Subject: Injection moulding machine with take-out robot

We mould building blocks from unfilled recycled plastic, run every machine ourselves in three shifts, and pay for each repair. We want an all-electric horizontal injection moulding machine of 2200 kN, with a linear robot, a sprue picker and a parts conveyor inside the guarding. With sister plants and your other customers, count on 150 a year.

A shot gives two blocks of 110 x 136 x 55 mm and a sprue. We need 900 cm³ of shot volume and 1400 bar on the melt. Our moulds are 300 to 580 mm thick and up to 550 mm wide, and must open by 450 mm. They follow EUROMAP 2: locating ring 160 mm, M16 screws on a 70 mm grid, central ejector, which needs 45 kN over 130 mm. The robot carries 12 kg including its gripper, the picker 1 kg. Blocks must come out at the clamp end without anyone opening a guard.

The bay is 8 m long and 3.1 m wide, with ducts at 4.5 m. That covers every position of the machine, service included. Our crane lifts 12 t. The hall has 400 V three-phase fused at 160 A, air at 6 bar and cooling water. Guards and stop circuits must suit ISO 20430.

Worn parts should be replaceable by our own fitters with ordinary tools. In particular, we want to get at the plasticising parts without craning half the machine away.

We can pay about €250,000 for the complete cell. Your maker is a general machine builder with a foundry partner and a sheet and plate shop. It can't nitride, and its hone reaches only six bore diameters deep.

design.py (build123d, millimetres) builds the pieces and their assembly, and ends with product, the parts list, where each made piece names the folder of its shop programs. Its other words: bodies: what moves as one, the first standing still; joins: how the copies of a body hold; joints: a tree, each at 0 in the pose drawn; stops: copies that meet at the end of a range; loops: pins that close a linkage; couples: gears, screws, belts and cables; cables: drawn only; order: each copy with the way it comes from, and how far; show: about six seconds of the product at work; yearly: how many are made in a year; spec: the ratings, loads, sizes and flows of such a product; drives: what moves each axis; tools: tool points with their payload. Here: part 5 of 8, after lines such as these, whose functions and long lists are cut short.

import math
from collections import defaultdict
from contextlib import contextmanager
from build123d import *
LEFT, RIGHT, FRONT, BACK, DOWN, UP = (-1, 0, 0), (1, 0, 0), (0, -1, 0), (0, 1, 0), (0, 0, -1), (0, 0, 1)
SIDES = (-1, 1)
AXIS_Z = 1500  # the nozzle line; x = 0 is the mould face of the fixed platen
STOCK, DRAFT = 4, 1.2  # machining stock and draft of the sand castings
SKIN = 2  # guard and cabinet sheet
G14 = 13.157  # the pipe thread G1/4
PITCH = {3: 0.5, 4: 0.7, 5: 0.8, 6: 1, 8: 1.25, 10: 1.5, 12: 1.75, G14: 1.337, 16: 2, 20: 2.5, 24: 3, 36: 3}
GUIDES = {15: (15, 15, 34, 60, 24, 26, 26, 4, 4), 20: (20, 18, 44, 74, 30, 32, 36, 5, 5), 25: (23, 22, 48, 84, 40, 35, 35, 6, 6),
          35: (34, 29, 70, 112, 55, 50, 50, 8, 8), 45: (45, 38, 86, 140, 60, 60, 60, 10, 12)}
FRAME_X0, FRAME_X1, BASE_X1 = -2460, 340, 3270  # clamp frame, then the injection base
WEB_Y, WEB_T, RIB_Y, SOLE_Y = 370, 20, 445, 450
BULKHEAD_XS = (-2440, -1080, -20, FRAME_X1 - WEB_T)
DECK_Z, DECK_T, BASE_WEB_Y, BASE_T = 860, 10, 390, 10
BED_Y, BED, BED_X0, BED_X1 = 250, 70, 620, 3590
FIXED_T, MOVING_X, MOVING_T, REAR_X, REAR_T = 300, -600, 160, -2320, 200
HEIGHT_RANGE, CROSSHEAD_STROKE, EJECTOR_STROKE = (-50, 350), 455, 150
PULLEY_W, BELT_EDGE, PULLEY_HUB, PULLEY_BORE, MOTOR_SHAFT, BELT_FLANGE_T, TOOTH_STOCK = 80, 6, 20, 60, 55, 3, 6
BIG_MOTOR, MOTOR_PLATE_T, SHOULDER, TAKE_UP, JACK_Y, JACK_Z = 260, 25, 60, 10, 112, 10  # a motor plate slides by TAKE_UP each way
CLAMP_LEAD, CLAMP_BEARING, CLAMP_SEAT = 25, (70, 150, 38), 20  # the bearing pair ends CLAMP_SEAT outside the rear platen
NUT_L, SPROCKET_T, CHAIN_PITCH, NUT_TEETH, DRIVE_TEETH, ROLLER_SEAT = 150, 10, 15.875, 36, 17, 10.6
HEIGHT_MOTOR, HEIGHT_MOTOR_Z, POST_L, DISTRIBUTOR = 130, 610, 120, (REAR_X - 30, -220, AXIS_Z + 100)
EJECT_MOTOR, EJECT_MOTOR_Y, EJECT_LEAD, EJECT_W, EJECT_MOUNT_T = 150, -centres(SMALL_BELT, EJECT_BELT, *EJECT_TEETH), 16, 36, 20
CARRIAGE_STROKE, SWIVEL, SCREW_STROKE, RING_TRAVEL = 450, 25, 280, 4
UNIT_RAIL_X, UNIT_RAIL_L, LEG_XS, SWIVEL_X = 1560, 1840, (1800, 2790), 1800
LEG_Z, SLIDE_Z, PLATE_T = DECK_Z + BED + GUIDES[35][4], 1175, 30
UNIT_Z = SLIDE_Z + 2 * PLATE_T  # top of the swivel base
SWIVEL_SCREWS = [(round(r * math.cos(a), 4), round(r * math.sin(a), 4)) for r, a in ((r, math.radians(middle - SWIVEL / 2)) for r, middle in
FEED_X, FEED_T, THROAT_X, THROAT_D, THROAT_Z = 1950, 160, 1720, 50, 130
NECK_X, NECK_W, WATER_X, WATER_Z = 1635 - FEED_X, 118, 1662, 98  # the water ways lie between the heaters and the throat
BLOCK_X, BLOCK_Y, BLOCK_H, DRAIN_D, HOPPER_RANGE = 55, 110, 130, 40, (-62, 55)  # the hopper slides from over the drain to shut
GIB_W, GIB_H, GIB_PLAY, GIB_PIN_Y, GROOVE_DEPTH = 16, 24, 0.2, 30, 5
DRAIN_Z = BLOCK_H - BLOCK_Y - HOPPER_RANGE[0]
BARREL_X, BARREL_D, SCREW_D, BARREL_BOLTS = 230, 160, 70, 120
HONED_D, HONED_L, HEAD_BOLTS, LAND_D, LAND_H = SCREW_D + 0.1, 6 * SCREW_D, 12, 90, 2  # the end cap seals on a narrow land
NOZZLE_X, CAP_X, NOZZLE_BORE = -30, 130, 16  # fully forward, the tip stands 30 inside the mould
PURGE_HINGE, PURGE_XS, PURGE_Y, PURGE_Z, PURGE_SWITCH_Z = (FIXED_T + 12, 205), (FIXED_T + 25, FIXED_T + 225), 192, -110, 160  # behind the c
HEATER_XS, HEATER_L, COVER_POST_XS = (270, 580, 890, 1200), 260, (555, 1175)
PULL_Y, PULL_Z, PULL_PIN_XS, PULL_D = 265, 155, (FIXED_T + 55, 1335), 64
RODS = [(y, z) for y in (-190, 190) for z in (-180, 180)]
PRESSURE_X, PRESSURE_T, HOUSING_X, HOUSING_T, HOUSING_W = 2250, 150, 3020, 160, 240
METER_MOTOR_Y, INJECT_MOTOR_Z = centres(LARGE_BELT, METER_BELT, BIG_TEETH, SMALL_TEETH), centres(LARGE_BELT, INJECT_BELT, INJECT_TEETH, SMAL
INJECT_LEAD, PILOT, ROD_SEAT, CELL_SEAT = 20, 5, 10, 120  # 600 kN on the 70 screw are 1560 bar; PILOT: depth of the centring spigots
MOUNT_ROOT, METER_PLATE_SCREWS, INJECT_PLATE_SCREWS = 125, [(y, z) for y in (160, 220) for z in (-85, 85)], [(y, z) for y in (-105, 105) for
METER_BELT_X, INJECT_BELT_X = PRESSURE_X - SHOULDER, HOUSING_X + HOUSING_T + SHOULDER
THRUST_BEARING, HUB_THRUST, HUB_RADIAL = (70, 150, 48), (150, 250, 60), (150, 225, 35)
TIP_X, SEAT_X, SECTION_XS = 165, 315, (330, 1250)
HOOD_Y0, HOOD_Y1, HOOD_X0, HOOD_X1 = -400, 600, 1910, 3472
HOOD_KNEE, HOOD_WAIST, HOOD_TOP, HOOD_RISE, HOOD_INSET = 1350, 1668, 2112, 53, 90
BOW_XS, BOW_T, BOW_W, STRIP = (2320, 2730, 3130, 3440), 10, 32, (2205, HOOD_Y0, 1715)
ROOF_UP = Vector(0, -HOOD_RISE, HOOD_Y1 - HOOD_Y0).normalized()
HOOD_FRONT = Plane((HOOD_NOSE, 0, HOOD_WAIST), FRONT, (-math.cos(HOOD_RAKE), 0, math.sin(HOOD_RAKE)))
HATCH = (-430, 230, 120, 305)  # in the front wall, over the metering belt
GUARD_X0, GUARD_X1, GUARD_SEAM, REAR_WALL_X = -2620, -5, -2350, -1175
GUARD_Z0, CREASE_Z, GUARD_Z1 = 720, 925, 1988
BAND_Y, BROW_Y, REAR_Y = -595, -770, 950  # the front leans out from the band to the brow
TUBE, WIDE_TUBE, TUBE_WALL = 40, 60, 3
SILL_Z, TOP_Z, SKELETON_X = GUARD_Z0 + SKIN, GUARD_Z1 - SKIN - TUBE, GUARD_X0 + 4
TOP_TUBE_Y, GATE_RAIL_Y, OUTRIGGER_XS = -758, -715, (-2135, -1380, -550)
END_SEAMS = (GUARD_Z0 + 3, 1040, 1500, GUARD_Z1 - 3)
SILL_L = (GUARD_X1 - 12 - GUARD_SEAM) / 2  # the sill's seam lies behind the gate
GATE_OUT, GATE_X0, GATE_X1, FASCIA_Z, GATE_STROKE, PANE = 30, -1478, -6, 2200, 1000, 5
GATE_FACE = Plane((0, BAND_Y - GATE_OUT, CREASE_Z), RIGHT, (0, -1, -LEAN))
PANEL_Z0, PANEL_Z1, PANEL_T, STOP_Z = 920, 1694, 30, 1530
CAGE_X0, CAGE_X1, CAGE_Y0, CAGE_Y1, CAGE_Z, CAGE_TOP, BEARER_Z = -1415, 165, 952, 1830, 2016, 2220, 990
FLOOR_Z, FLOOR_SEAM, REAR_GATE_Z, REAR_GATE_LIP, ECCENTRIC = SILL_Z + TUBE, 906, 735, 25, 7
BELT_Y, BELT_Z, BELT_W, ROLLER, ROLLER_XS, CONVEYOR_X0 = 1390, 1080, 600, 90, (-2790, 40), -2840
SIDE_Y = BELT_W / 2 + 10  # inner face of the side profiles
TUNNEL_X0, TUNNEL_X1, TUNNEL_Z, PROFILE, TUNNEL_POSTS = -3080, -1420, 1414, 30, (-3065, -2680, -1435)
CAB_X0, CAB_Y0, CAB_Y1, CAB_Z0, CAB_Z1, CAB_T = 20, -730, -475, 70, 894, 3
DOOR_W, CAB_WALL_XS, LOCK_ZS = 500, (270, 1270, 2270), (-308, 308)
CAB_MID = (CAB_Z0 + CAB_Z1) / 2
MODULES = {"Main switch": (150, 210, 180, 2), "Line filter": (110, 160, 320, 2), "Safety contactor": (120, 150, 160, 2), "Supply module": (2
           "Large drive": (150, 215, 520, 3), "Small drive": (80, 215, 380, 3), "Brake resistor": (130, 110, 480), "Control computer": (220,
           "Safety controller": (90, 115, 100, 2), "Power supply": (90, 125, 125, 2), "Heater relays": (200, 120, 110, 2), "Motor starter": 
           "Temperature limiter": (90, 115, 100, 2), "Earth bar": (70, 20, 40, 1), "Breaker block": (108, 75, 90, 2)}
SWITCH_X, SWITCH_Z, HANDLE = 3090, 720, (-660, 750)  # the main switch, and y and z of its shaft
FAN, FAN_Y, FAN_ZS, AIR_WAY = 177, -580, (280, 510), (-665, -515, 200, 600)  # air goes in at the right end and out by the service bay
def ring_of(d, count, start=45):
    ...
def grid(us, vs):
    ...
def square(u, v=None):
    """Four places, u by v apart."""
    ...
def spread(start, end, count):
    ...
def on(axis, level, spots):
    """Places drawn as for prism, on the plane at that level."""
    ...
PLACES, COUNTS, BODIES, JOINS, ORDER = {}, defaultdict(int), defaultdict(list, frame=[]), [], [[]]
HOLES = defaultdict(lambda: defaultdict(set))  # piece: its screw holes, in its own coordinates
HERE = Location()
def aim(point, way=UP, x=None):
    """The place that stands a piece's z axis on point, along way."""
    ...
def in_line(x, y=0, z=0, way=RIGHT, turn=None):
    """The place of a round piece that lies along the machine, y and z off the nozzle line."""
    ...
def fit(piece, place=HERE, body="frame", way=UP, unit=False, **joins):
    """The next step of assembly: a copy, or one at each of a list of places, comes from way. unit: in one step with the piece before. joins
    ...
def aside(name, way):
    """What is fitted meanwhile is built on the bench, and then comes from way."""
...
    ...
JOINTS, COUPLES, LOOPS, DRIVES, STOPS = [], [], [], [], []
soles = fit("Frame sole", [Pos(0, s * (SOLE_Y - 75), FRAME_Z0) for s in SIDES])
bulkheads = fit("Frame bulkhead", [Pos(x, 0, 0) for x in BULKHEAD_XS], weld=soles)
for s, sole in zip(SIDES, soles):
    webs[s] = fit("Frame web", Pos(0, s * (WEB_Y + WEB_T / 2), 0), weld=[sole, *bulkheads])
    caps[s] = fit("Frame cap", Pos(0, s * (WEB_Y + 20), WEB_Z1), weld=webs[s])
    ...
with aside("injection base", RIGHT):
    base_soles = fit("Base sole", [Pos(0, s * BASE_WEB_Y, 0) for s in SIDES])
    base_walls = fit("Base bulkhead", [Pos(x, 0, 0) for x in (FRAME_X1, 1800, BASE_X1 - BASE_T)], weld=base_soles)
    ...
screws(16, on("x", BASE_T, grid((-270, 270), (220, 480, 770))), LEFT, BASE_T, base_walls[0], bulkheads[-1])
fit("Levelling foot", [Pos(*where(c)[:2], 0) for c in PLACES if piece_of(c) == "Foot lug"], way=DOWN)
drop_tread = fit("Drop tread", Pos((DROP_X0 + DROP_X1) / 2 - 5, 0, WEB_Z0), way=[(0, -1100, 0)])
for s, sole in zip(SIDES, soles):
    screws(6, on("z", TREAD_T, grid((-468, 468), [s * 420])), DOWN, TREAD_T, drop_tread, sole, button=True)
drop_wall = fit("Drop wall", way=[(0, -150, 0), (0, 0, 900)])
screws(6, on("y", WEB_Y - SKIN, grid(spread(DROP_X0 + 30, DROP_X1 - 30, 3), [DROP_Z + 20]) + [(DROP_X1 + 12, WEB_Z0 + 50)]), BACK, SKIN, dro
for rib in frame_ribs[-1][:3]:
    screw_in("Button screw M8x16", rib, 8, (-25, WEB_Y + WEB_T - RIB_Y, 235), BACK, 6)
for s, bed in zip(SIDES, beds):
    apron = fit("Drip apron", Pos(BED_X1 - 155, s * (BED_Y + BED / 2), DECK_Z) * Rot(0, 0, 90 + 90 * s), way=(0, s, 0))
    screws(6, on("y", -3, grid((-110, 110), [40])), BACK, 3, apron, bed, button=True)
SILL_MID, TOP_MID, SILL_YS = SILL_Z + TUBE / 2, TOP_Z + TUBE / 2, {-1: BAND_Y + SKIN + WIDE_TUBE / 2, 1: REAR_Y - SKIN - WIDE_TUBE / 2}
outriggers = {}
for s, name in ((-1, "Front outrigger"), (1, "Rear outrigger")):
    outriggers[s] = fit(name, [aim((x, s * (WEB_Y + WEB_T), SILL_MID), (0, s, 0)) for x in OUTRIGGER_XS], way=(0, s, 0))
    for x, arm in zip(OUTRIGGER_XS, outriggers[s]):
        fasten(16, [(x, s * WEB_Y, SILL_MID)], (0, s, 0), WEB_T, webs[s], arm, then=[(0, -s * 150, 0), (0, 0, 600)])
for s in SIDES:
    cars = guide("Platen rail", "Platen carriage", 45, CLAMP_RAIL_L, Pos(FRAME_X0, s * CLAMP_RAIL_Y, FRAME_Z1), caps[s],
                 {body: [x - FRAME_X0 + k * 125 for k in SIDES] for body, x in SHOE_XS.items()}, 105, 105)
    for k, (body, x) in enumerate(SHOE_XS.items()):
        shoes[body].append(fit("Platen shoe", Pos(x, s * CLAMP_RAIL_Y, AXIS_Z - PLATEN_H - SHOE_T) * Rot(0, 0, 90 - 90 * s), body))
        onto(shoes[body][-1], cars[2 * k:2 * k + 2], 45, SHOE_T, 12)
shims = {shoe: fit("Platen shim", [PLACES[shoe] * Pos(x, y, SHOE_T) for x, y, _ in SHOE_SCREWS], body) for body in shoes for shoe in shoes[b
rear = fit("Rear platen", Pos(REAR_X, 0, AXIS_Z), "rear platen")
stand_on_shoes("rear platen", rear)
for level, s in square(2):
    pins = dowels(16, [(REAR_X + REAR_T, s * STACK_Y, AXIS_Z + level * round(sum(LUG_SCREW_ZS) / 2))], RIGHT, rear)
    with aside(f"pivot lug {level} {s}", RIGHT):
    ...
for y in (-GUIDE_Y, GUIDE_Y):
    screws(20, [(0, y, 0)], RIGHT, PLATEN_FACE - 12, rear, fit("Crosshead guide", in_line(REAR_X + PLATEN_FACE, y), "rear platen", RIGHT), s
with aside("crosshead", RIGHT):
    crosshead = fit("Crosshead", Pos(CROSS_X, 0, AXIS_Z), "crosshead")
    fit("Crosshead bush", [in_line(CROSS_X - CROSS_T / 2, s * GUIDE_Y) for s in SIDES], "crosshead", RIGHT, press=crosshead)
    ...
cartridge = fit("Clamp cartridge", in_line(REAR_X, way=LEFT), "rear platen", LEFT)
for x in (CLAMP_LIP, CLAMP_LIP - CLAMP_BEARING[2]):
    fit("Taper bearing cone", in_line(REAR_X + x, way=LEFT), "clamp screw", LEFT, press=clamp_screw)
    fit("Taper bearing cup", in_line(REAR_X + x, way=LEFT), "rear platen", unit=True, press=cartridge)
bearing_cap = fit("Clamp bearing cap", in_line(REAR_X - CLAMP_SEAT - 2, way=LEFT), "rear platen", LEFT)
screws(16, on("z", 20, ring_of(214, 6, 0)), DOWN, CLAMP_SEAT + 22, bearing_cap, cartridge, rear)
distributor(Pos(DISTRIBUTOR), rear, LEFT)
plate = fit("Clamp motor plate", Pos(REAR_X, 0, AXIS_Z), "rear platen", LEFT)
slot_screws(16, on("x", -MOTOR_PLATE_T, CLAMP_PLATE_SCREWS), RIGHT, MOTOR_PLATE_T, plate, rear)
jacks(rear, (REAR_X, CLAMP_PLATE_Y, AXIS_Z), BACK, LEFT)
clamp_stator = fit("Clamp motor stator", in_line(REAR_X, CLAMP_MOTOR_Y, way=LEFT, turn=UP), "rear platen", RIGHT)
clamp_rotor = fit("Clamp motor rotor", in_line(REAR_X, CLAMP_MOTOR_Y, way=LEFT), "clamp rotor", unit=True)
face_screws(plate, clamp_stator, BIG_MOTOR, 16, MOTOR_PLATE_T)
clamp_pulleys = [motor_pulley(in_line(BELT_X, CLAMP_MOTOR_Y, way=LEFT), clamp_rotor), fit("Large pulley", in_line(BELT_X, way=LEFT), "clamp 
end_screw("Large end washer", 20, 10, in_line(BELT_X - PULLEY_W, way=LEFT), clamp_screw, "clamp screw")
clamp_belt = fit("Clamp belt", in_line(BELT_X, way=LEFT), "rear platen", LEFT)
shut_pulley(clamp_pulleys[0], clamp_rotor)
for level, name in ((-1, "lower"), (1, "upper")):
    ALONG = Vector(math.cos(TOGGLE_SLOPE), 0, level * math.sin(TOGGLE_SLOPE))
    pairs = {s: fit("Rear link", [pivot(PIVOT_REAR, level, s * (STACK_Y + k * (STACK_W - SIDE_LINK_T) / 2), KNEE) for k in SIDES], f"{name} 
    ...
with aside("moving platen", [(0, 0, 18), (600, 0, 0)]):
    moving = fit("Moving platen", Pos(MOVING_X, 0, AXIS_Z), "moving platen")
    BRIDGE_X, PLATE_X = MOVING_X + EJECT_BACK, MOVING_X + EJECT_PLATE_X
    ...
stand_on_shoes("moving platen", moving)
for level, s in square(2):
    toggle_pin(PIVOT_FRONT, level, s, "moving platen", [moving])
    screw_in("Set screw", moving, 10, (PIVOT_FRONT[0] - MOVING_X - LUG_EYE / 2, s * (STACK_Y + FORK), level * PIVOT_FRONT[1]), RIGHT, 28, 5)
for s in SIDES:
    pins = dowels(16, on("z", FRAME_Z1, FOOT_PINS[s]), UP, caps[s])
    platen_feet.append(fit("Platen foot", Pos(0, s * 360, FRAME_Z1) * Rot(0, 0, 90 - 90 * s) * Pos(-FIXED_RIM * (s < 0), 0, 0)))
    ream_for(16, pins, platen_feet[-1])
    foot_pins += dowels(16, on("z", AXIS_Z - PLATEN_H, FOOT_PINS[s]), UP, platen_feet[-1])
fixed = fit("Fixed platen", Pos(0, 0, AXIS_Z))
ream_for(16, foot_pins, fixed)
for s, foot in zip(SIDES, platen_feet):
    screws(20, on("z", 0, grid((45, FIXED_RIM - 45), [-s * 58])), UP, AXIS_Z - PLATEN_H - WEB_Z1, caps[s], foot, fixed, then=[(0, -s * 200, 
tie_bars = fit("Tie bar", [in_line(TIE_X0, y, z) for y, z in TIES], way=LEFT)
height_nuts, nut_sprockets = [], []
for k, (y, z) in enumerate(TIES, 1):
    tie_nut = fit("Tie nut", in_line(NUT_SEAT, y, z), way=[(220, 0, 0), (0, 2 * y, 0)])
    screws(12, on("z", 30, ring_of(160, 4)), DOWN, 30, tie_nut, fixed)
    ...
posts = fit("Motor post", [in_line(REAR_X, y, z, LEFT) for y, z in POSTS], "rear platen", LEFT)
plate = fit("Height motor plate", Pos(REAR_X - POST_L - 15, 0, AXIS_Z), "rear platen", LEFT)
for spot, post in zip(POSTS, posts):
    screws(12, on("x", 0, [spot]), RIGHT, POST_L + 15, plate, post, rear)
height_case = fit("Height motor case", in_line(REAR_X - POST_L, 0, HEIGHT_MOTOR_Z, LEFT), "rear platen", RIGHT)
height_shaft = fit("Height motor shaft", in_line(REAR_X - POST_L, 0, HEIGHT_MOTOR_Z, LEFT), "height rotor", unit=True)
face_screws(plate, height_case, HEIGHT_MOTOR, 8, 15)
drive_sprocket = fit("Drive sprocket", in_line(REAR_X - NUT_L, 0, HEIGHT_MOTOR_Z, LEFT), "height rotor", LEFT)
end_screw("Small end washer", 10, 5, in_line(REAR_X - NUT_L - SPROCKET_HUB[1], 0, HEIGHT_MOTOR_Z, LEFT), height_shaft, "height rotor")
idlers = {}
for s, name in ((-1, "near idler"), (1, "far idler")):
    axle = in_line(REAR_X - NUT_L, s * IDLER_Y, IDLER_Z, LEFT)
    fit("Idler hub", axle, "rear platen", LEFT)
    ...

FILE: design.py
height_chain = fit("Height chain", in_line(REAR_X - NUT_L - SPROCKET_T), "rear platen", LEFT)
screws(6, on("z", 678, grid([-POST_L - 7.5], (-80, 80))), DOWN, SKIN, fit("Chain guard", Pos(REAR_X, 0, AXIS_Z), "rear platen"), plate, button=True)

JOINTS += [
    slide("mould height", "frame", "rear platen", where(rear), RIGHT, HEIGHT_RANGE),
    slide("clamp", "rear platen", "crosshead", where(crosshead), RIGHT, (-CROSSHEAD_STROKE, 0)),
    slide("platen", "frame", "moving platen", where(moving), RIGHT),
    slide("ejector", "moving platen", "ejector", where(ejector), RIGHT, (0, EJECTOR_STROKE)),
    hinge("height rotor", "rear platen", where(height_shaft), RIGHT),
    hinge("clamp screw", "rear platen", where(clamp_screw), RIGHT),
    hinge("clamp rotor", "rear platen", where(clamp_rotor), RIGHT),
    hinge("ejector screw", "moving platen", where(eject_screw), RIGHT),
    hinge("ejector rotor", "moving platen", where(eject_rotor), RIGHT),
]
COUPLES += [
    {"follows": "height rotor", "drive": "height nut 1", "between": [nut_sprockets[0], drive_sprocket], "belt": height_chain},
    *[{"follows": name, "drive": "height rotor", "between": [wheel, drive_sprocket], "belt": height_chain, "crossed": True} for name, wheel in idlers.items()],
    {"follows": "clamp screw", "drive": "clamp", "ratio": -360 / CLAMP_LEAD, "between": [clamp_screw, clamp_nut], "unit": True},
    {"follows": "clamp rotor", "drive": "clamp screw", "between": clamp_pulleys[::-1], "belt": clamp_belt},
    {"follows": "ejector screw", "drive": "ejector", "ratio": -360 / EJECT_LEAD, "between": [eject_screw, eject_nut], "unit": True},
    {"follows": "ejector rotor", "drive": "ejector screw", "between": eject_pulleys[::-1], "belt": eject_belt},
]
DRIVES += [
    {"joint": "mould height", "by": [height_case, height_shaft], "rated": 30000, "peak": 50000, "speed": 2, "brake": True},
    {"joint": "clamp", "by": [clamp_stator, clamp_rotor], "rated": 81000, "peak": 162000, "speed": 445, "brake": True},
    {"joint": "ejector", "by": [eject_stator, eject_rotor], "rated": 17000, "peak": 55000, "speed": 300},
]

# ---- the purge guard's two torque hinges and its safety switch
PURGE_AXIS = (PURGE_HINGE[0], 0, AXIS_Z + PURGE_HINGE[1])
purge_hinges = []
for s in SIDES:
    knuckle = Pos(PURGE_AXIS) * Pos(0, s * 80, 0)
    purge_hinges.append([fit("Purge hinge base", knuckle, way=UP), fit("Purge hinge leaf", knuckle, "purge guard", unit=True)])
    screws(6, on("x", -8.5, grid((-18, 18), [-45])), LEFT, 3.5, purge_hinges[-1][0], fixed, then=[(80, 0, 0), (0, 0, 900)])
purge_switch = fit("Gate switch", in_line(FIXED_T, -230, PURGE_SWITCH_Z), way=FRONT)
screws(4, on("z", 18, grid((-26, 26), [0])), DOWN, 18, purge_switch, fixed, sunk=5, deep=3)

# ---- injection slide and swivel base
cars = []
for s, bed in zip(SIDES, beds):
    cars += guide("Unit rail", "Unit carriage", 35, UNIT_RAIL_L, Pos(UNIT_RAIL_X, s * BED_Y, DECK_Z + BED), bed, {"carriage": [x - UNIT_RAIL_X for x in LEG_XS]}, 450)
with aside("slide", UP):
    SADDLE = Pos(SWIVEL_X, 0, SLIDE_Z)
    saddles = [fit("Front saddle", SADDLE, "carriage"), fit("Rear saddle", SADDLE, "carriage")]
    fit("Slide spine", SADDLE, "carriage", weld=saddles)
    slide_feet = []
    for s in SIDES:
        for x, saddle in zip(LEG_XS, saddles):
            leg = fit("Slide leg", Pos(x, s * BED_Y, LEG_Z + 20), "carriage", DOWN, weld=saddle)
            slide_feet.append(fit("Slide foot", Pos(x, s * BED_Y, LEG_Z), "carriage", DOWN, weld=leg))
    fit("Swivel pin", SADDLE, "carriage", press=saddles[0])
for foot, car in zip(slide_feet, cars):
    onto(foot, [car], 35, 20)

# ---- injection drive, built on the bench
FOOT_Z = UNIT_Z - PLATE_T

with aside("injection unit", (0, 0, 900)):
    swivel_base = fit("Swivel base", Pos(SWIVEL_X, 0, FOOT_Z), "swivel")
    feed = fit("Feed housing", Pos(FEED_X, 0, AXIS_Z), "swivel")
    fasten(12, on("z", FOOT_Z, grid((FEED_X - 130, FEED_X - 35), (-140, -70, 70, 140))), UP, PLATE_T, swivel_base, feed, deep=20, flush=True)
    barrel = fit("Barrel", in_line(BARREL_X), "swivel", LEFT)
    flange = fit("Barrel flange", in_line(FEED_X), "swivel", RIGHT)
    screws(16, on("z", 35, ring_of(BARREL_BOLTS, HEAD_BOLTS, 0)), DOWN, 35, flange, barrel)  # at both ends of the barrel class 12.9, 50 kN each at 1560 bar
    screws(16, on("z", 35, ring_of(215, 4)), DOWN, 35, flange, feed)
    rods = fit("Injection guide", [in_line(FEED_X, y, z) for y, z in RODS], "swivel", RIGHT)
    for spot, rod in zip(RODS, rods):
        screws(24, on("x", -FEED_T - STOCK, [spot]), RIGHT, FEED_T + STOCK - ROD_SEAT, feed, rod, sunk=30, deep=36)
    with aside("pressure plate", (1000, 0, 0)):
        pressure = fit("Pressure plate", Pos(PRESSURE_X, 0, AXIS_Z), "injection")
        fit("Crosshead bush", [in_line(PRESSURE_X + 20, y, z) for y, z in RODS], "injection", RIGHT, press=pressure)
        fit("Spindle thrust seat", in_line(PRESSURE_X + CLAMP_BEARING[2]), "injection", LEFT, press=pressure)
        race = fit("Spindle thrust race", in_line(PRESSURE_X + CLAMP_BEARING[2]), "metering", unit=True)
        fit("Taper bearing cup", in_line(PRESSURE_X), "injection", LEFT, press=pressure)
        cone = fit("Taper bearing cone", in_line(PRESSURE_X), "metering", unit=True)
        screws(8, on("z", 12, ring_of(180, 4)), DOWN, 12, fit("Spindle cap", in_line(PRESSURE_X, way=LEFT), "injection", LEFT), pressure)
        spindle = fit("Spindle", in_line(PRESSURE_X), "metering", LEFT, press=[cone, race])
        end_screw("Large end washer", 20, 10, in_line(PRESSURE_X + CLAMP_BEARING[2] + THRUST_BEARING[2]), spindle, "metering")
        plate = fit("Metering motor plate", Pos(PRESSURE_X, 0, AXIS_Z), "injection", LEFT)
        slot_screws(16, on("x", -MOTOR_PLATE_T, METER_PLATE_SCREWS), RIGHT, MOTOR_PLATE_T, plate, pressure)
        jacks(pressure, (PRESSURE_X, MOUNT_ROOT, AXIS_Z), BACK, LEFT)
        screw_in("Grease nipple", pressure, 8, (100, -104.8, 0), BACK, 10)
        meter_case = fit("Metering motor case", in_line(PRESSURE_X, METER_MOTOR_Y, way=LEFT, turn=UP), "injection", RIGHT)
        meter_shaft = fit("Metering motor shaft", in_line(PRESSURE_X, METER_MOTOR_Y, way=LEFT), "metering rotor", unit=True)
        face_screws(plate, meter_case, BIG_MOTOR, 16, MOTOR_PLATE_T)
        meter_pulleys = [fit("Metering pulley", in_line(METER_BELT_X - PULLEY_W), "metering", LEFT), motor_pulley(in_line(METER_BELT_X, METER_MOTOR_Y, way=LEFT), meter_shaft)]
        screws(12, on("z", 0, ring_of(124, 6, 30)), UP, PULLEY_W - PILOT, meter_pulleys[0], spindle)
        meter_belt = fit("Metering belt", in_line(METER_BELT_X - PULLEY_W), "injection", LEFT)
        shut_pulley(meter_pulleys[1], meter_shaft)
        cell = fit("Load cell", in_line(PRESSURE_X + PRESSURE_T), "injection", RIGHT)
        inject_screw = fit("Injection ball screw", in_line(PRESSURE_X + PRESSURE_T + 50), "injection", RIGHT)
        inject_nut = fit("Injection ball nut", in_line(HOUSING_X - 60, way=LEFT), "ball nut", unit=True)
        screws(12, on("z", 30, ring_of(155, 6, 0)), DOWN, 80, inject_screw, cell, pressure, outward=80)
        screw_in("Grease nipple", inject_screw, 8, (0, 62.5, 45), FRONT, 10)
    with aside("rear housing", RIGHT):
        rear_housing = fit("Rear housing", Pos(HOUSING_X, 0, AXIS_Z), "swivel")
        fit("Hub thrust seat", in_line(HOUSING_X), "swivel", LEFT, press=rear_housing)
        race = fit("Hub thrust race", in_line(HOUSING_X), "ball nut", unit=True)
        fit("Hub spacer", in_line(HOUSING_X), "ball nut", RIGHT)
        fit("Hub bearing outer", in_line(HOUSING_X + HOUSING_T, way=LEFT), "swivel", RIGHT, press=rear_housing)
        inner = fit("Hub bearing inner", in_line(HOUSING_X + HOUSING_T, way=LEFT), "ball nut", unit=True)
        hub = fit("Nut hub", in_line(HOUSING_X), "ball nut", LEFT, press=[race, inner])
        screw_in("Grease nipple", rear_housing, 8, (92, -153, 0), BACK, 10)
    for spot, rod in zip(RODS, rods):
        screws(24, on("x", HOUSING_T, [spot]), LEFT, HOUSING_T - ROD_SEAT, rear_housing, rod, sunk=26, deep=36)
    fasten(20, on("z", FOOT_Z, grid([HOUSING_X + HOUSING_T / 2], (-130, 130))), UP, PLATE_T, swivel_base, rear_housing)
    screws(12, on("z", 0, ring_of(180, 6, 0)), DOWN, 30, inject_nut, hub, outward=50)
    plate = fit("Injection motor plate", Pos(HOUSING_X + HOUSING_T, 0, AXIS_Z), "swivel", RIGHT)
    slot_screws(16, on("x", MOTOR_PLATE_T, INJECT_PLATE_SCREWS), LEFT, MOTOR_PLATE_T, plate, rear_housing)
    jacks(rear_housing, (HOUSING_X + HOUSING_T, 0, AXIS_Z + MOUNT_ROOT), UP, RIGHT)
    inject_stator = fit("Injection motor stator", in_line(HOUSING_X + HOUSING_T, 0, INJECT_MOTOR_Z), "swivel", LEFT)
    inject_rotor = fit("Injection motor rotor", in_line(HOUSING_X + HOUSING_T, 0, INJECT_MOTOR_Z), "injection rotor", unit=True)
    face_screws(plate, inject_stator, BIG_MOTOR, 16, MOTOR_PLATE_T)
    pins = dowels(8, [in_line(HOUSING_X + HOUSING_T + PILOT, *spot).position for spot in ring_of(128, 2, 22.5)], RIGHT, hub)
    inject_pulleys = [fit("Injection pulley", in_line(INJECT_BELT_X), "ball nut", RIGHT), motor_pulley(in_line(INJECT_BELT_X, 0, INJECT_MOTOR_Z), inject_rotor)]
    ream_for(8, pins, inject_pulleys[0])
    screws(10, on("z", 10, ring_of(128, 8, 0)), DOWN, SHOULDER + 10 - PILOT, inject_pulleys[0], hub)
    inject_belt = fit("Injection belt", in_line(INJECT_BELT_X), "swivel", RIGHT)
    shut_pulley(inject_pulleys[1], inject_rotor)

    # plasticising screw, non-return valve and what stands on the barrel
    with aside("plasticising screw", (-2100, 0, 0)):
        feed_section = fit("Feed section", in_line(SECTION_XS[1]), "metering")
        fit("Screw key", in_line(METER_BELT_X - PILOT - 75), "metering", BACK, press=feed_section)
        fit("Metering section", in_line(SECTION_XS[0]), "metering", LEFT)
        with aside("valve", LEFT):
            tip = fit("Screw tip", in_line(TIP_X), "metering")
            check_ring = fit("Check ring", in_line(SEAT_X - 64), "check ring", RIGHT)
            ring_seat = fit("Ring seat", in_line(SEAT_X), "metering", RIGHT)
    for s in SIDES:
        half = fit("Half ring", in_line(METER_BELT_X - PULLEY_W - PULLEY_HUB - 10, turn=(0, s, 0)), "metering", (0, 0, s * 100))
        screws(6, on("z", 0, ring_of(80, 4)[:2]), UP, 10, half, meter_pulleys[0], outward=40)
    for heater in fit("Heater band", [in_line(x) for x in HEATER_XS], "swivel", (-1300, 0, 0), clamp=barrel):
        screws(6, [(109, 14, z) for z in (60, HEATER_L - 60)], FRONT, 16, heater, heater)
    pins = dowels(8, [in_line(BARREL_X, *spot).position for spot in ring_of(142, 2, 15)], LEFT, barrel)
    end_cap = fit("End cap", in_line(CAP_X), "swivel", LEFT)
    ream_for(8, pins, end_cap)
    screws(16, on("z", 0, ring_of(BARREL_BOLTS, HEAD_BOLTS, 0)), UP, BARREL_X - CAP_X, end_cap, barrel, sunk=17)
    nozzle = fit("Nozzle", in_line(NOZZLE_X), "swivel", LEFT)
    for name, x, d, length, core in (("Cap heater", CAP_X + 10, BARREL_D, 80, end_cap), ("Nozzle heater", NOZZLE_X + 36, 45, 100, nozzle)):
        heater = fit(name, in_line(x), "swivel", LEFT, clamp=core)
        screws(4, [(d / 2 + 10.5, 8, z) for z in (20, length - 20)], FRONT, 9, heater, heater)
    nipples = {(s, k): screw_in("Hose nipple", feed, G14, (WATER_X - FEED_X, s * (NECK_W - 2.3), k * WATER_Z), (0, -s, 0), 12) for s, k in square(2)}
    THROAT = Pos(THROAT_X, 0, AXIS_Z + THROAT_Z)
    with aside("throat", UP):
        throat = fit("Throat block", THROAT, "swivel")
        fit("Drain spout", THROAT * aim((0, -BLOCK_Y, DRAIN_Z), (0, -1, -1), (0, 1, -1)), "swivel", FRONT, weld=throat)
    screws(10, on("z", BLOCK_H, square(72, 90)), DOWN, BLOCK_H, throat, feed, sunk=BLOCK_H / 2)
    with aside("hopper slide", UP):
        slide_gate, gibs = fit("Slide gate", THROAT * Pos(0, 0, BLOCK_H), "hopper"), []
        for s in SIDES:
            gibs.append(fit("Slide gib", THROAT * Pos(s * (BLOCK_X + GIB_PLAY), 0, BLOCK_H) * Rot(0, 0, 90 - 90 * s), "hopper", DOWN))
            screws(6, on("z", 20, grid([s * (BLOCK_X + GIB_PLAY + GIB_W / 2)], (-52, 52))), DOWN, 20, slide_gate, gibs[-1], sunk=7)
        adapter = fit("Hopper adapter", THROAT * Pos(0, 0, BLOCK_H + 20), "hopper")
        screws(6, on("z", 15, ring_of(94, 4, 0)), DOWN, 15, adapter, slide_gate, outward=100)
    gib_screws = [screw_in("Screw M8x20", gib, 8, (GIB_W, s * GIB_PIN_Y, -GIB_H / 2), LEFT, GIB_W) for gib in gibs for s in SIDES]
    posts = fit("Cover post", [Pos(x, 0, AXIS_Z + BARREL_D / 2) for x in COVER_POST_XS], "swivel")
    cover = fit("Barrel cover", Pos(0, 0, AXIS_Z), "swivel")
    for x, post in zip(COVER_POST_XS, posts):
        screws(6, [(x, 0, 157)], DOWN, 77, cover, post, barrel)
    post = fit("Collar post", Pos(1574, 0, AXIS_Z + BARREL_D / 2), "swivel")
    screws(8, [(1574, 0, 185)], DOWN, 105, fit("Barrel collar", Pos(0, 0, AXIS_Z), "swivel"), post, barrel)
    knob = screw_in("Clamp knob", gibs[0], 8, (GIB_W, 0, -GIB_H / 2), LEFT, GIB_W)
    cylinders, pistons = {}, {}
    for s, name in ((-1, "front"), (1, "rear")):
        cylinders[s] = fit("Nozzle cylinder", in_line(0, s * PULL_Y, s * PULL_Z), "swivel", LEFT)
        pistons[s] = fit("Cylinder rod", in_line(PULL_PIN_XS[1], s * PULL_Y, s * PULL_Z), f"{name} piston", unit=True)
        screws(8, on("z", FEED_X - FEED_T - STOCK - 20, ring_of(118, 4, 0)), UP, 20, cylinders[s], feed)
    feed_cover = fit("Feed cover", HERE, "swivel", FRONT)
    screws(5, on("x", FEED_X - FEED_T - STOCK - SKIN, grid([-322], spread(AXIS_Z - 85, AXIS_Z + 65, 6))), RIGHT, SKIN, feed_cover, feed, button=True)
    bows = fit("Hood bow", [Pos(x, 0, 0) for x in BOW_XS], "swivel", (1300, 0, 0))
    for x, bow in zip(BOW_XS, bows):
        fasten(6, on("z", FOOT_Z, grid([x], (-270, 270))), UP, PLATE_T, swivel_base, bow, flush=True)
ORDER[-1][-1] = {"put": ["@injection unit"], "path": [[0, 0, 35], [400, 0, 0], [0, 0, 900]]}  # the nozzle goes into the platen last
swivel_screws = []
for (u, v), saddle in zip(SWIVEL_SCREWS, [saddles[0]] * 2 + [saddles[1]] * 2):
    HOLES["Swivel base"][16, UP, PLATE_T, "tap"].add((u, v, 0))
    swivel_screws.append(fit("Screw M16x55", aim((SWIVEL_X + u, v, SLIDE_Z), DOWN), "swivel", (0, 0, -60)))

# ---- pull rods, bolted to the fixed platen and to the cylinders. To swivel the unit, it is run back and the cylinders' two bolts are taken out
BOLT_OUT = 360 * 80 / PITCH[20]
for s, name in ((-1, "front"), (1, "rear")):
    y, z = s * PULL_Y, AXIS_Z + s * PULL_Z
    bracket = fit("Rod bracket", Pos(FIXED_T, y, z), way=(0, s, 0))
    screws(12, on("x", 22, grid((-48, 48), [0])), LEFT, 22, bracket, fixed, sunk=13)
    with aside(f"{name} pull rod", (0, s, 0)):
        fit("Pull rod", aim((PULL_PIN_XS[0] + 45, y, z), RIGHT))
        for x, way in zip(PULL_PIN_XS, (RIGHT, LEFT)):
            fit("Rod eye", aim((x, y, z), way), way=-Vector(way))
    fasten(20, [(PULL_PIN_XS[0], y, z + 40)], DOWN, 54.5, bracket, bracket)
    (bolt,) = fasten(20, [(PULL_PIN_XS[1], y, z + 38)], DOWN, 52.5, pistons[s], pistons[s], deep=20)
    BODIES[f"{name} piston"].remove(bolt)
    BODIES[f"{name} bolt"].append(bolt)
    JOINTS += [slide(f"{name} piston", "swivel", f"{name} piston", (PULL_PIN_XS[1], y, z), RIGHT),
               hinge(f"{name} bolt", f"{name} piston", where(bolt), UP, type="screw", pitch=PITCH[20], range=[0, BOLT_OUT], comes_out=True)]
    COUPLES.append({"follows": f"{name} piston", "drive": "nozzle carriage", "ratio": -1, "between": [pistons[s], cylinders[s]], "unit": True})

# ---- purge guard
with aside("purge guard", UP):
    purge_guard = fit("Purge guard", Pos(0, 0, AXIS_Z), "purge guard")
    switch_actuator(aim((PURGE_XS[0] + 10, -PURGE_Y, AXIS_Z + PURGE_SWITCH_Z), FRONT, UP), purge_guard, SKIN, FRONT)
ORDER[-1][-1] = {"put": ["@purge guard"], "path": [[0, 0, 10], [150, 0, 0], [0, 0, 900]]}
for _, leaf in purge_hinges:
    fasten(5, [(PLACES[leaf] * Pos(x, 0, 8 + SKIN)).position for x in (25, 50)], DOWN, SKIN, purge_guard, leaf, deep=4, button=True)
JOINTS.append(hinge("purge guard", "frame", PURGE_AXIS, FRONT, range=[0, 90], holds_by=purge_hinges[0]))

# ---- hood
CHIN = Vector(0, HOOD_KNEE - UNIT_Z, HOOD_INSET).normalized()
for name, wall, s, y in (("Hood front side", "Hood near wall", -1, HOOD_Y0 + HOOD_INSET / 2), ("Hood rear side", "Hood far wall", 1, HOOD_Y1 - HOOD_INSET / 2)):
    with aside(name.lower(), (0, s, 0)):
        side = fit(name, HERE, "swivel")
        fit(wall, HERE, "swivel", (0, -s, 0), weld=side)
    for x, bow in zip(BOW_XS, bows):
        screws(5, [(x, y, (HOOD_KNEE + UNIT_Z) / 2)], (0, -s * CHIN.Y, CHIN.Z), SKIN, side, bow, button=True)
end_wall = fit("Hood end wall", Pos(BOW_XS[-1] + BOW_T / 2, 0, 0), "swivel", RIGHT)
screws(5, on("x", SKIN, grid((HOOD_Y0 + 18, HOOD_Y1 - 18), (1420, 2050))), LEFT, SKIN, end_wall, bows[-1], button=True)
screws(5, on("x", SKIN, grid((-220, 220), [1268]) + grid((-240, 440), [1947])), LEFT, SKIN, fit("Hood back", Pos(BOW_XS[-1] + BOW_T / 2 + SKIN, 0, 0), "swivel", RIGHT), end_wall, deep=3, button=True)
hood_tail = fit("Hood tail", HERE, "swivel")
with aside("hood top", UP):
    hood_top = fit("Hood top", HERE, "swivel")
    fit("Hood deck", HERE, "swivel", LEFT, weld=hood_top)
for x, bow, cover in zip(BOW_XS, bows, [hood_top] * 3 + [hood_tail]):
    screws(5, [(x, y, roof_z(y)) for y in (-340, 100, 540)], -ROOF_UP, SKIN, cover, bow, button=True)
hatch = fit("Hood hatch", HOOD_FRONT.location, "swivel", HOOD_FRONT.z_dir * 60)
screws(5, on("z", SKIN, grid((HATCH[0] + 15, HATCH[1] - 15), (HATCH[2] + 15, HATCH[3] - 15))), DOWN, SKIN, hatch, hood_top, deep=3, button=True)
fit("Status strip", Pos(STRIP), "swivel", FRONT, glue=hood_top)

JOINTS += [
    slide("nozzle carriage", "frame", "carriage", where(saddles[0]), RIGHT, (0, CARRIAGE_STROKE)),
    hinge("swivel", "carriage", where(saddles[0]), UP, range=[0, SWIVEL], after={"nozzle carriage": CARRIAGE_STROKE, "front bolt": BOLT_OUT, "rear bolt": BOLT_OUT, "purge guard": 90},
          holds_by=[swivel_screws[2], saddles[1]]),
    slide("hopper", "swivel", "hopper", where(slide_gate), BACK, HOPPER_RANGE, holds_by=[knob, throat]),
    slide("injection", "swivel", "injection", where(pressure), RIGHT, (0, SCREW_STROKE)),
    hinge("metering", "injection", where(spindle), RIGHT),
    slide("check ring", "metering", "check ring", where(check_ring), RIGHT, (0, RING_TRAVEL), holds_by="load"),
    hinge("metering rotor", "injection", where(meter_shaft), RIGHT),
    hinge("ball nut", "swivel", where(hub), RIGHT),
    hinge("injection rotor", "swivel", where(inject_rotor), RIGHT),
]
COUPLES += [
    {"follows": "metering rotor", "drive": "metering", "between": meter_pulleys, "belt": meter_belt},
    {"follows": "ball nut", "drive": "injection", "ratio": -360 / INJECT_LEAD, "between": [inject_nut, inject_screw], "unit": True},
    {"follows": "injection rotor", "drive": "ball nut", "between": inject_pulleys, "belt": inject_belt},
]
DRIVES += [
    {"joint": "nozzle carriage", "by": [cylinders[-1], pistons[-1]], "rated": 40000, "peak": 50000, "speed": 50, "brake": True},  # both cylinders work together
    {"joint": "injection", "by": [inject_stator, inject_rotor], "rated": 290000, "peak": 600000, "speed": 139},
    {"joint": "metering", "by": [meter_case, meter_shaft], "rated": 945, "peak": 1790, "speed": 1580},
]
STOPS += [{"joint": "check ring", "at": RING_TRAVEL, "between": [check_ring, ring_seat]}, {"joint": "swivel", "at": SWIVEL, "between": [swivel_screws[2], saddles[1]]},
          *[{"joint": "hopper", "at": end, "between": [screw, throat]} for end, screw in zip(HOPPER_RANGE, gib_screws[2:])]]

# ---- clamp guards: a welded skeleton on outriggers, then the panels
with aside("guard skeleton", (-2800, 0, 0)):
    sills = {s: fit(name, aim((SKELETON_X, SILL_YS[s], SILL_MID), RIGHT)) for s, name in ((-1, "Front sill tube"), (1, "Rear sill tube"))}
    fit("Lower end tube", aim((SKELETON_X + TUBE / 2, SILL_YS[-1] + WIDE_TUBE / 2, SILL_MID), BACK), weld=list(sills.values()))
    ribs = fit("Guard rib", [Pos(x, 0, 0) for x in (SKELETON_X, GUARD_X1 - 10)], weld=sills[-1])
    guard_posts = fit("Guard post", [Pos(x, REAR_Y - SKIN - TUBE / 2, SILL_Z + TUBE) for x in (SKELETON_X + TUBE / 2, REAR_WALL_X - TUBE / 2)], weld=sills[1])
    gate_track = fit("Gate track", aim((SKELETON_X, TOP_TUBE_Y + WIDE_TUBE / 2, TOP_MID), RIGHT), weld=ribs)
    rear_top = fit("Rear top tube", aim((SKELETON_X, SILL_YS[1], TOP_MID), RIGHT), weld=guard_posts)
    fit("Upper end tube", aim((SKELETON_X + TUBE / 2, TOP_TUBE_Y + WIDE_TUBE, TOP_MID), BACK), weld=[gate_track, rear_top])
for s in SIDES:
    for x, arm in zip(OUTRIGGER_XS, outriggers[s]):
        fasten(10, [(x, SILL_YS[s] + s * WIDE_TUBE / 2, SILL_MID)], (0, -s, 0), WIDE_TUBE, sills[s], arm, sunk=WIDE_TUBE - TUBE_WALL)
guard_floor = fit("Guard floor", way=(-2800, 0, 0))
for x, arm in zip(OUTRIGGER_XS, outriggers[1]):
    screws(5, on("z", FLOOR_Z + SKIN, grid([x], (520, 850))), DOWN, SKIN, guard_floor, arm, button=True)
for k, name in enumerate(("Lower end panel", "Middle end panel", "Upper end panel")):
    panel = fit(name, way=LEFT)
    heights = (END_SEAMS[k] + 80, END_SEAMS[k + 1] - 80)
    screws(5, [(GUARD_X0 + 2, front_y(z) + 30, z) for z in heights], RIGHT, SKIN, panel, ribs[0], button=True)
    screws(5, [(GUARD_X0 + 2, REAR_Y - SKIN - TUBE / 2, z) for z in heights], RIGHT, SKIN, panel, guard_posts[0], deep=4, button=True)
corner = fit("Corner panel", way=FRONT)
sill_panels = fit("Sill panel", [Pos(GUARD_SEAM + k * SILL_L, 0, 0) for k in (0, 1)], way=FRONT)
front_panel = fit("Front panel", way=FRONT)
for panel, xs in ((corner, (-2560, -2400)), (front_panel, (-2280, -1820, -1360))):
    screws(5, on("z", GUARD_Z1, grid(xs, [BROW_Y + 26])), DOWN, SKIN, panel, gate_track, deep=4, button=True)
for panel, xs in ((corner, (-2560, -2400)), *[(panel, (70, SILL_L - 70)) for panel in sill_panels]):
    screws(5, on("z", GUARD_Z0, grid(xs, [BAND_Y + 30])), UP, SKIN, panel, sills[-1], deep=4, button=True)
screws(5, on("z", CREASE_Z + SKIN, grid((-2280, -1360), [BAND_Y + 18])), DOWN, SKIN, front_panel, sill_panels[0], deep=3, button=True)
rear_panel = fit("Rear panel", way=BACK)
screws(5, on("z", GUARD_Z0, grid((-2540, -1250), [REAR_Y - 30])), UP, SKIN, rear_panel, sills[1], deep=4, button=True)
screws(5, on("z", GUARD_Z1 + 12, grid((-2520, -1880, -1240), [REAR_Y - 30])), DOWN, 12 + SKIN, fit("Rear trim"), rear_panel, rear_top, deep=4, flush=True)
duct = fit("Cable duct", Pos(-2320, SILL_YS[1] - WIDE_TUBE / 2, TOP_Z - 10), way=UP)
screws(5, on("y", -80, grid((60, 540), [30])), BACK, 80, duct, rear_top, sunk=78.5, deep=4)
glide_bar = fit("Glide bar", way=FRONT)
for panel in sill_panels:
    screws(5, on("y", BAND_Y - 15, grid([where(panel)[0] + u for u in (110, SILL_L - 110)], [909])), BACK, 15, glide_bar, panel, deep=3, flush=True)

# ---- front gate
RAIL_TOP, GATE_RAIL_X = TOP_Z + TUBE, -2470
cars = guide("Gate rail", "Gate carriage", 20, 2440, Pos(GATE_RAIL_X, GATE_RAIL_Y, RAIL_TOP), gate_track, {"gate": [x - GATE_RAIL_X for x in (-1433, -67)]}, 600)
gate_stop(Pos(GATE_RAIL_X - 35, GATE_RAIL_Y, RAIL_TOP), gate_track)
with aside("gate", FRONT):
    gate = fit("Gate skin", body="gate")
    hanger = fit("Gate hanger", Pos(0, 0, RAIL_TOP + GUIDES[20][4]), "gate", BACK, weld=gate)
    window_frame = fit("Window frame", HERE, "gate", FRONT, glue=gate)
    fit("Gate pane", GATE_FACE.location, "gate", BACK, glue=gate)
    handle = fit("Gate handle", GATE_FACE.location * Pos(-45, 195, SKIN), "gate", GATE_FACE.z_dir)
    screws(8, [GATE_FACE.from_local_coords((-45, 195 + v, -SKIN)) for v in (-130, 130)], GATE_FACE.z_dir, 2 * SKIN, gate, window_frame, handle, button=True)
    for x in (-1250, -90):
        glide = fit("Gate glide", Pos(x, BAND_Y - GATE_OUT + SKIN, 905), "gate", BACK)
        screws(5, on("y", BAND_Y - GATE_OUT, grid((x - 25, x + 25), [905])), BACK, SKIN, gate, glide, deep=9, button=True)
onto(hanger, cars, 20, 8)
switch_actuator(aim((-190, TOP_TUBE_Y + WIDE_TUBE + 15, RAIL_TOP + GUIDES[20][4]), DOWN), hanger, 8, (0, 100, 0))
gate_switch = fit("Gate switch", Pos(-190, TOP_TUBE_Y + WIDE_TUBE, TOP_MID) * Rot(-90, 0, 0), way=BACK)
screws(4, on("z", 18, grid((-26, 26), [0])), DOWN, 18, gate_switch, gate_track, sunk=5, deep=3)
JOINTS.append(slide("gate", "frame", "gate", where(cars[0]), LEFT, (0, GATE_STROKE), holds_by="hand"))

# ---- lubrication
pump = fit("Grease pump", Pos(BULKHEAD_XS[0], 0, 0), way=LEFT)
screws(8, on("x", -10, grid((-35, 175), (295, 675))), RIGHT, 10, pump, bulkheads[0])
GUARD_WIRES = (165, 205, 245)
HOLES["Frame bulkhead"][6, RIGHT, WEB_T, "plain"] |= set(on("x", 0, grid((-60, 200), GUARD_WIRES)))
fit("Pump guard", [Pos(BULKHEAD_XS[0], 70, z) for z in GUARD_WIRES], way=LEFT, glue=bulkheads[0])

# ---- robot cage
POST_XS, POST_YS = (CAGE_X0 + TUBE / 2, CAGE_X1 - TUBE / 2), (CAGE_Y0 + TUBE / 2, CAGE_Y1 - TUBE / 2)
with aside("cage", (0, 1000, 0)):
    cage_posts, bearers, side_tops = {}, [], []
    for x, y in grid(POST_XS, POST_YS):
        cage_posts[x, y] = fit("Cage post", Pos(x, y, 10))
        fit("Cage foot", Pos(x, y, 0), way=DOWN, weld=cage_posts[x, y])
    for x in POST_XS:
        for z, tubes in ((BEARER_Z + TUBE / 2, bearers), (CAGE_Z - TUBE / 2, side_tops)):
            tubes.append(fit("Cage side tube", aim((x, CAGE_Y0 + TUBE, z), BACK), way=(math.copysign(1, x), 0, 0), weld=[cage_posts[x, y] for y in POST_YS]))
    long_tubes = fit("Cage long tube", [aim((CAGE_X0 + TUBE, POST_YS[1], z), RIGHT) for z in (SILL_MID, CAGE_Z - TUBE / 2)], way=BACK, weld=[cage_posts[x, POST_YS[1]] for x in POST_XS])
fasten(6, [(POST_XS[0], CAGE_Y0 + TUBE, SILL_MID)], FRONT, TUBE + 4, cage_posts[POST_XS[0], POST_YS[0]], rear_panel, sills[1], deep=5)
fasten(6, [(POST_XS[0], CAGE_Y0 + TUBE, TOP_MID - 2)], FRONT, TUBE + 4, cage_posts[POST_XS[0], POST_YS[0]], rear_panel, rear_top, deep=5)
cage_floor = fit("Cage floor", way=(0, 1000, 0))
for xs, y, base in (((-1100, -600, -100), SILL_YS[1] + 7, sills[1]), ((-1200, -700, -200), POST_YS[1], long_tubes[0])):
    screws(5, on("z", FLOOR_Z + SKIN, grid(xs, [y])), DOWN, SKIN, cage_floor, base, deep=4, button=True)
lower_wall = fit("Cage lower wall", way=LEFT)
for y in POST_YS:
    screws(5, [(CAGE_X0 - SKIN, y, z) for z in (800, 960)], RIGHT, SKIN, lower_wall, cage_posts[POST_XS[0], y], deep=4, button=True)

# ---- conveyor with its tunnel
with aside("conveyor", (-3200, 0, 0)):
    drum = [fit("Drum motor shaft", aim((ROLLER_XS[0], BELT_Y, BELT_Z), BACK)), fit("Drum motor shell", aim((ROLLER_XS[0], BELT_Y, BELT_Z), BACK), "conveyor", unit=True)]
    idler = [fit("Idler shaft", aim((ROLLER_XS[1], BELT_Y, BELT_Z), BACK)), fit("Idler shell", aim((ROLLER_XS[1], BELT_Y, BELT_Z), BACK), "idler", unit=True)]
    belt_bed = fit("Conveyor bed", Pos(sum(ROLLER_XS) / 2, BELT_Y, BELT_Z))
    conveyor_belt = fit("Conveyor belt", aim((0, BELT_Y, BELT_Z), BACK), way=(0, -700, 0))
    conveyor_sides, tunnel_posts, tunnel_rails = {}, {}, {}
    for s in SIDES:
        y = BELT_Y + s * (SIDE_Y + 40)
        conveyor_sides[s] = fit("Conveyor side", Pos(0, y - s * 20, BELT_Z), way=(0, s, 0))
        for x, z, shaft in zip(ROLLER_XS, (BELT_Z, BELT_Z + ECCENTRIC), (drum[0], idler[0])):
            fasten(10, [(x, y, z)], (0, -s, 0), 40, conveyor_sides[s], shaft, deep=10)
        fasten(6, [(x, y, BELT_Z + 10) for x in (-2400, -1300, -350)], (0, -s, 0), 40, conveyor_sides[s], belt_bed, deep=4)

with aside("tunnel", UP):
    for s in SIDES:
        y = BELT_Y + s * (SIDE_Y + 40 + PROFILE / 2)
        tunnel_posts[s] = fit("Tunnel post", [Pos(x, y, BELT_Z - 40) * Rot(0, 0, 90 + 90 * s) for x in TUNNEL_POSTS])
        tunnel_rails[s] = fit("Tunnel rail", aim((TUNNEL_X0, y, TUNNEL_Z + PROFILE / 2), RIGHT))
        for x, post in zip(TUNNEL_POSTS, tunnel_posts[s]):
            fasten(6, [(x, y, TUNNEL_Z + PROFILE)], DOWN, PROFILE, tunnel_rails[s], post, flush=True)
    for x in (TUNNEL_POSTS[0] + 20, TUNNEL_POSTS[1] + 20, TUNNEL_POSTS[2] - 20):
        bar = fit("Tunnel cross bar", aim((x, BELT_Y - SIDE_Y - 40, TUNNEL_Z + PROFILE / 2), BACK))
        for s in SIDES:
            fasten(6, [(x, BELT_Y + s * (SIDE_Y + 40 + PROFILE), TUNNEL_Z + PROFILE / 2)], (0, -s, 0), PROFILE, tunnel_rails[s], bar, flush=True)
    PANE_X = (TUNNEL_POSTS[1] + TUNNEL_POSTS[2]) / 2
    for s in SIDES:
        fit("Tunnel side pane", Pos(PANE_X, BELT_Y + s * (SIDE_Y + 42 + PROFILE), 0), way=(0, s, 0), glue=tunnel_rails[s])
    fit("Tunnel roof pane", Pos(PANE_X, BELT_Y, TUNNEL_Z + PROFILE), glue=list(tunnel_rails.values()))
for s in SIDES:
    y = BELT_Y + s * (SIDE_Y + 20)
    for x, bearer in zip(POST_XS, bearers):
        fasten(6, [(x - 5, y, BELT_Z + 50)], DOWN, 100, conveyor_sides[s], bearer, sunk=96, deep=5)
    for x, post in zip(TUNNEL_POSTS[1:], tunnel_posts[s][1:]):
        fasten(6, [(x, y + s * (20 + PROFILE), BELT_Z + v) for v in (-20, 20)], (0, -s, 0), PROFILE, post, conveyor_sides[s], deep=5, flush=True)
catch_box = fit("Catch box", Pos(0, BELT_Y, 0), way=LEFT)
for s in SIDES:
    for x, post in zip(TUNNEL_POSTS[:2], tunnel_posts[s]):
        screws(5, [(x, s * (SIDE_Y + 42 + PROFILE), 1118)], (0, -s, 0), SKIN, catch_box, post, button=True)
fit("Light barrier", Pos(-2745, BELT_Y - SIDE_Y - 42 - PROFILE, 1125), way=FRONT, glue=catch_box)
left_wall = fit("Cage left wall", way=UP)
right_wall = fit("Cage right wall", way=BACK)
for y in POST_YS:
    screws(5, [(CAGE_X0 - SKIN, y, z) for z in (1520, 1900)], RIGHT, SKIN, left_wall, cage_posts[POST_XS[0], y], deep=4, button=True)
    screws(5, [(CAGE_X1 + SKIN, y, z) for z in (900, 1900)], LEFT, SKIN, right_wall, cage_posts[POST_XS[1], y], deep=4, button=True)
screws(5, on("z", CAGE_Z + SKIN, grid([CAGE_X0 + 26], (1080, 1720))), DOWN, SKIN, fit("Cage side band"), side_tops[0], deep=4, button=True)
screws(5, on("z", CAGE_Z + SKIN, grid((-1280, -620, 40), [CAGE_Y1 - 26])), DOWN, SKIN, fit("Cage rear band"), long_tubes[1], deep=4, button=True)
REAR_STOP = aim((CAGE_X1 + SKIN, 1720, STOP_Z), RIGHT)
screws(3, on("z", 10, [(-19, -19), (19, 19)]), DOWN, 10, stop_button(REAR_STOP), right_wall, sunk=4)
REAR_RAIL_X, REAR_GATE_Y = CAGE_X0 + TUBE + 5, CAGE_Y1 + GUIDES[20][4]
cars = guide("Rear gate rail", "Rear gate carriage", 20, 1490, aim((REAR_RAIL_X, CAGE_Y1, CAGE_Z - TUBE / 2), BACK), long_tubes[1], {"rear gate": [x - REAR_RAIL_X for x in (-333, 83)]}, 500)
for x, way, post in zip((REAR_RAIL_X - 35, REAR_RAIL_X + 1490 + 35), (RIGHT, LEFT), POST_XS):
    gate_stop(aim((x, CAGE_Y1, CAGE_Z - TUBE / 2), BACK, way), cage_posts[post, POST_YS[1]])
with aside("rear gate", BACK):
    rear_gate = fit("Rear gate", body="rear gate")
    fit("Rear gate pane", Pos(0, REAR_GATE_Y + SKIN, 0), "rear gate", BACK, glue=rear_gate)
    handle = fit("Gate handle", aim((85, REAR_GATE_Y + SKIN, 1200), BACK), "rear gate", BACK)
    screws(8, on("y", REAR_GATE_Y, grid([85], (1070, 1330))), BACK, SKIN, rear_gate, handle, button=True)
    switch_actuator(aim((20, REAR_GATE_Y, CAGE_Z - TUBE - 12), FRONT), rear_gate, SKIN, FRONT)
onto(rear_gate, cars, 20, SKIN)
for x in (-900, 100):
    shoe = fit("Gate shoe", Pos(x, CAGE_Y1, 0), way=(0, 0, -60))
    fasten(6, on("y", CAGE_Y1 - TUBE, grid([x], (SILL_MID - 8, SILL_MID + 8))), BACK, TUBE, long_tubes[0], shoe, sunk=TUBE - TUBE_WALL, deep=12)
rear_switch = fit("Gate switch", aim((20, POST_YS[1], CAGE_Z - TUBE), DOWN), way=[(0, 0, -30), (0, -300, 0), (0, 0, 600)])
screws(4, on("z", 18, grid((-26, 26), [0])), DOWN, 18, rear_switch, long_tubes[1], sunk=5, deep=3, then=[(0, -300, 0), (0, 0, 600)])
JOINTS += [slide("rear gate", "frame", "rear gate", where(cars[0]), LEFT, (0, GATE_STROKE), holds_by="hand"),
           hinge("conveyor", "frame", where(drum[0]), FRONT), hinge("idler", "frame", where(idler[0]), FRONT)]
COUPLES.append({"follows": "idler", "drive": "conveyor", "between": [drum[1], idler[1]], "belt": conveyor_belt})
DRIVES.append({"joint": "conveyor", "by": drum, "rated": 25, "peak": 45, "speed": 255})

# ---- control cabinet, welded and wired on the bench
EQUIPMENT = [  # for each mounting plate: unit, x from the partition, z
    [("Large drive", 180, 490), ("Small drive", 330, 420), ("Small drive", 430, 420), ("Control computer", 620, 660), ("Safety controller", 850, 660),
     ("Power supply", 570, 420), ("Heater relays", 770, 420), ("Motor starter", 930, 420), ("Temperature limiter", 935, 250), ("Earth bar", 745, 805)],
    [("Large drive", 180, 490), ("Large drive", 380, 490), ("Supply module", 620, 490), ("Earth bar", 860, 805)],
    [("Safety contactor", 170, 600), ("Safety contactor", 340, 600), ("Line filter", 560, 450), ("Main switch", SWITCH_X - CAB_WALL_XS[2], SWITCH_Z), ("Earth bar", 680, 805),
     ("Breaker block", 680, 640), ("Breaker block", 170, 330)],
]
with aside("cabinet", FRONT):
    floors = [fit("Cabinet floor", Pos(CAB_X0, 0, 0))]
    floors.append(fit("Cabinet floor", Pos((CAB_X0 + BASE_X1) / 2, 0, 0), weld=floors[0]))
    cab_walls = [fit("Cabinet left end", Pos(CAB_X0, 0, 0), weld=floors[0])]
    cab_walls += [fit("Cabinet partition", Pos(x, 0, 0), weld=floors[x > 1645]) for x in CAB_WALL_XS] + [fit("Cabinet right end", Pos(BASE_X1, 0, 0), weld=floors[1])]
    roofs = [fit("Cabinet roof", Pos(CAB_X0, 0, 0), weld=cab_walls[:3]), fit("Cabinet roof", Pos((CAB_X0 + BASE_X1) / 2, 0, 0), weld=cab_walls[3:])]
    LEAVES = [("Narrow door", CAB_X0, 0, 0)] + [("Cabinet door", x + 1000 * k, 180 * k, wall + k) for wall, x in enumerate(CAB_WALL_XS, 1) for k in (0, 1)]
    locks = []
    for name, x, turn, wall in LEAVES:
        leaf = Pos(x + CAB_T * (0 < turn and wall < 4), CAB_Y0, CAB_MID) * Rot(0, turn, 0)
        copy = fit(name, leaf, way=FRONT, weld=fit("Door hinge", [leaf * Pos(0, 0, z) for z in (-250, 220)], way=FRONT, weld=cab_walls[wall]))
        locks.append((copy, [leaf * aim(((DOOR_W if name == "Cabinet door" else 250) - 52, 0, z), FRONT) for z in LOCK_ZS]))
    for copy, places in locks:
        fit("Door lock", places, way=FRONT, snap=copy)
    for x, floor in ((1000, floors[0]), (2255, floors[1])):
        fasten(6, on("z", CAB_Z0, grid((x - 82, x - 38), [-660])), DOWN, CAB_T, floor, fit("Cabinet caster", Pos(x - 60, -660, 0), way=DOWN), button=True)
    screws(6, [(0, y, 645) for y in (-625, -575)], RIGHT, CAB_T, cab_walls[0], fit("Air unit", Pos(CAB_X0 + CAB_T, -600, 600), way=[(90, 0, 0), (0, 400, 0)]), button=True)
    mounting_plates, units = [], defaultdict(list)
    for k, (x, equipment) in enumerate(zip(CAB_WALL_XS, EQUIPMENT)):
        with aside(f"mounting plate {k + 1}", BACK):
            mounting_plates.append(fit("Mounting plate", Pos(x, 0, 0)))
            for name, u, z in equipment:
                units[name].append(fit(name, Pos(x + u, CAB_Y1 - CAB_T, z), way=FRONT))
                screws(5, on("y", -3, [(0, s * (MODULES[name][2] / 2 + 11)) for s in SIDES]), BACK, 3, units[name][-1], mounting_plates[-1], deep=3)
            if k == 0:
                cabinet_board = board_on(mounting_plates[0], aim((x + 700, CAB_Y1 - CAB_T, 250), FRONT), "frame")
        screws(6, on("y", CAB_Y1, grid([28], (150, 780))), FRONT, CAB_T, mounting_plates[-1], cab_walls[k + 1], deep=4, button=True)
    for fan in fit("Filter fan", [aim((BASE_X1, FAN_Y, z), RIGHT) for z in FAN_ZS], way=RIGHT):
        screws(4, on("z", 6, square(140, 192)), DOWN, 6, fan, cab_walls[4], deep=3, button=True)
    switch = [fit("Main switch plate", aim((BASE_X1, *HANDLE), RIGHT), way=RIGHT), fit("Main switch handle", aim((BASE_X1, *HANDLE), RIGHT), "main switch", unit=True)]
    screws(4, on("z", 12, square(64)[1:3]), DOWN, 12, switch[0], cab_walls[4], sunk=5, deep=3)
JOINTS.append(hinge("main switch", "frame", where(switch[0]), RIGHT, range=[0, 90], holds_by=switch))
for plate in mounting_plates:
    screws(8, on("z", DECK_Z + CAB_T, grid((150, 850), [-428])), DOWN, CAB_T, plate, deck, deep=8)
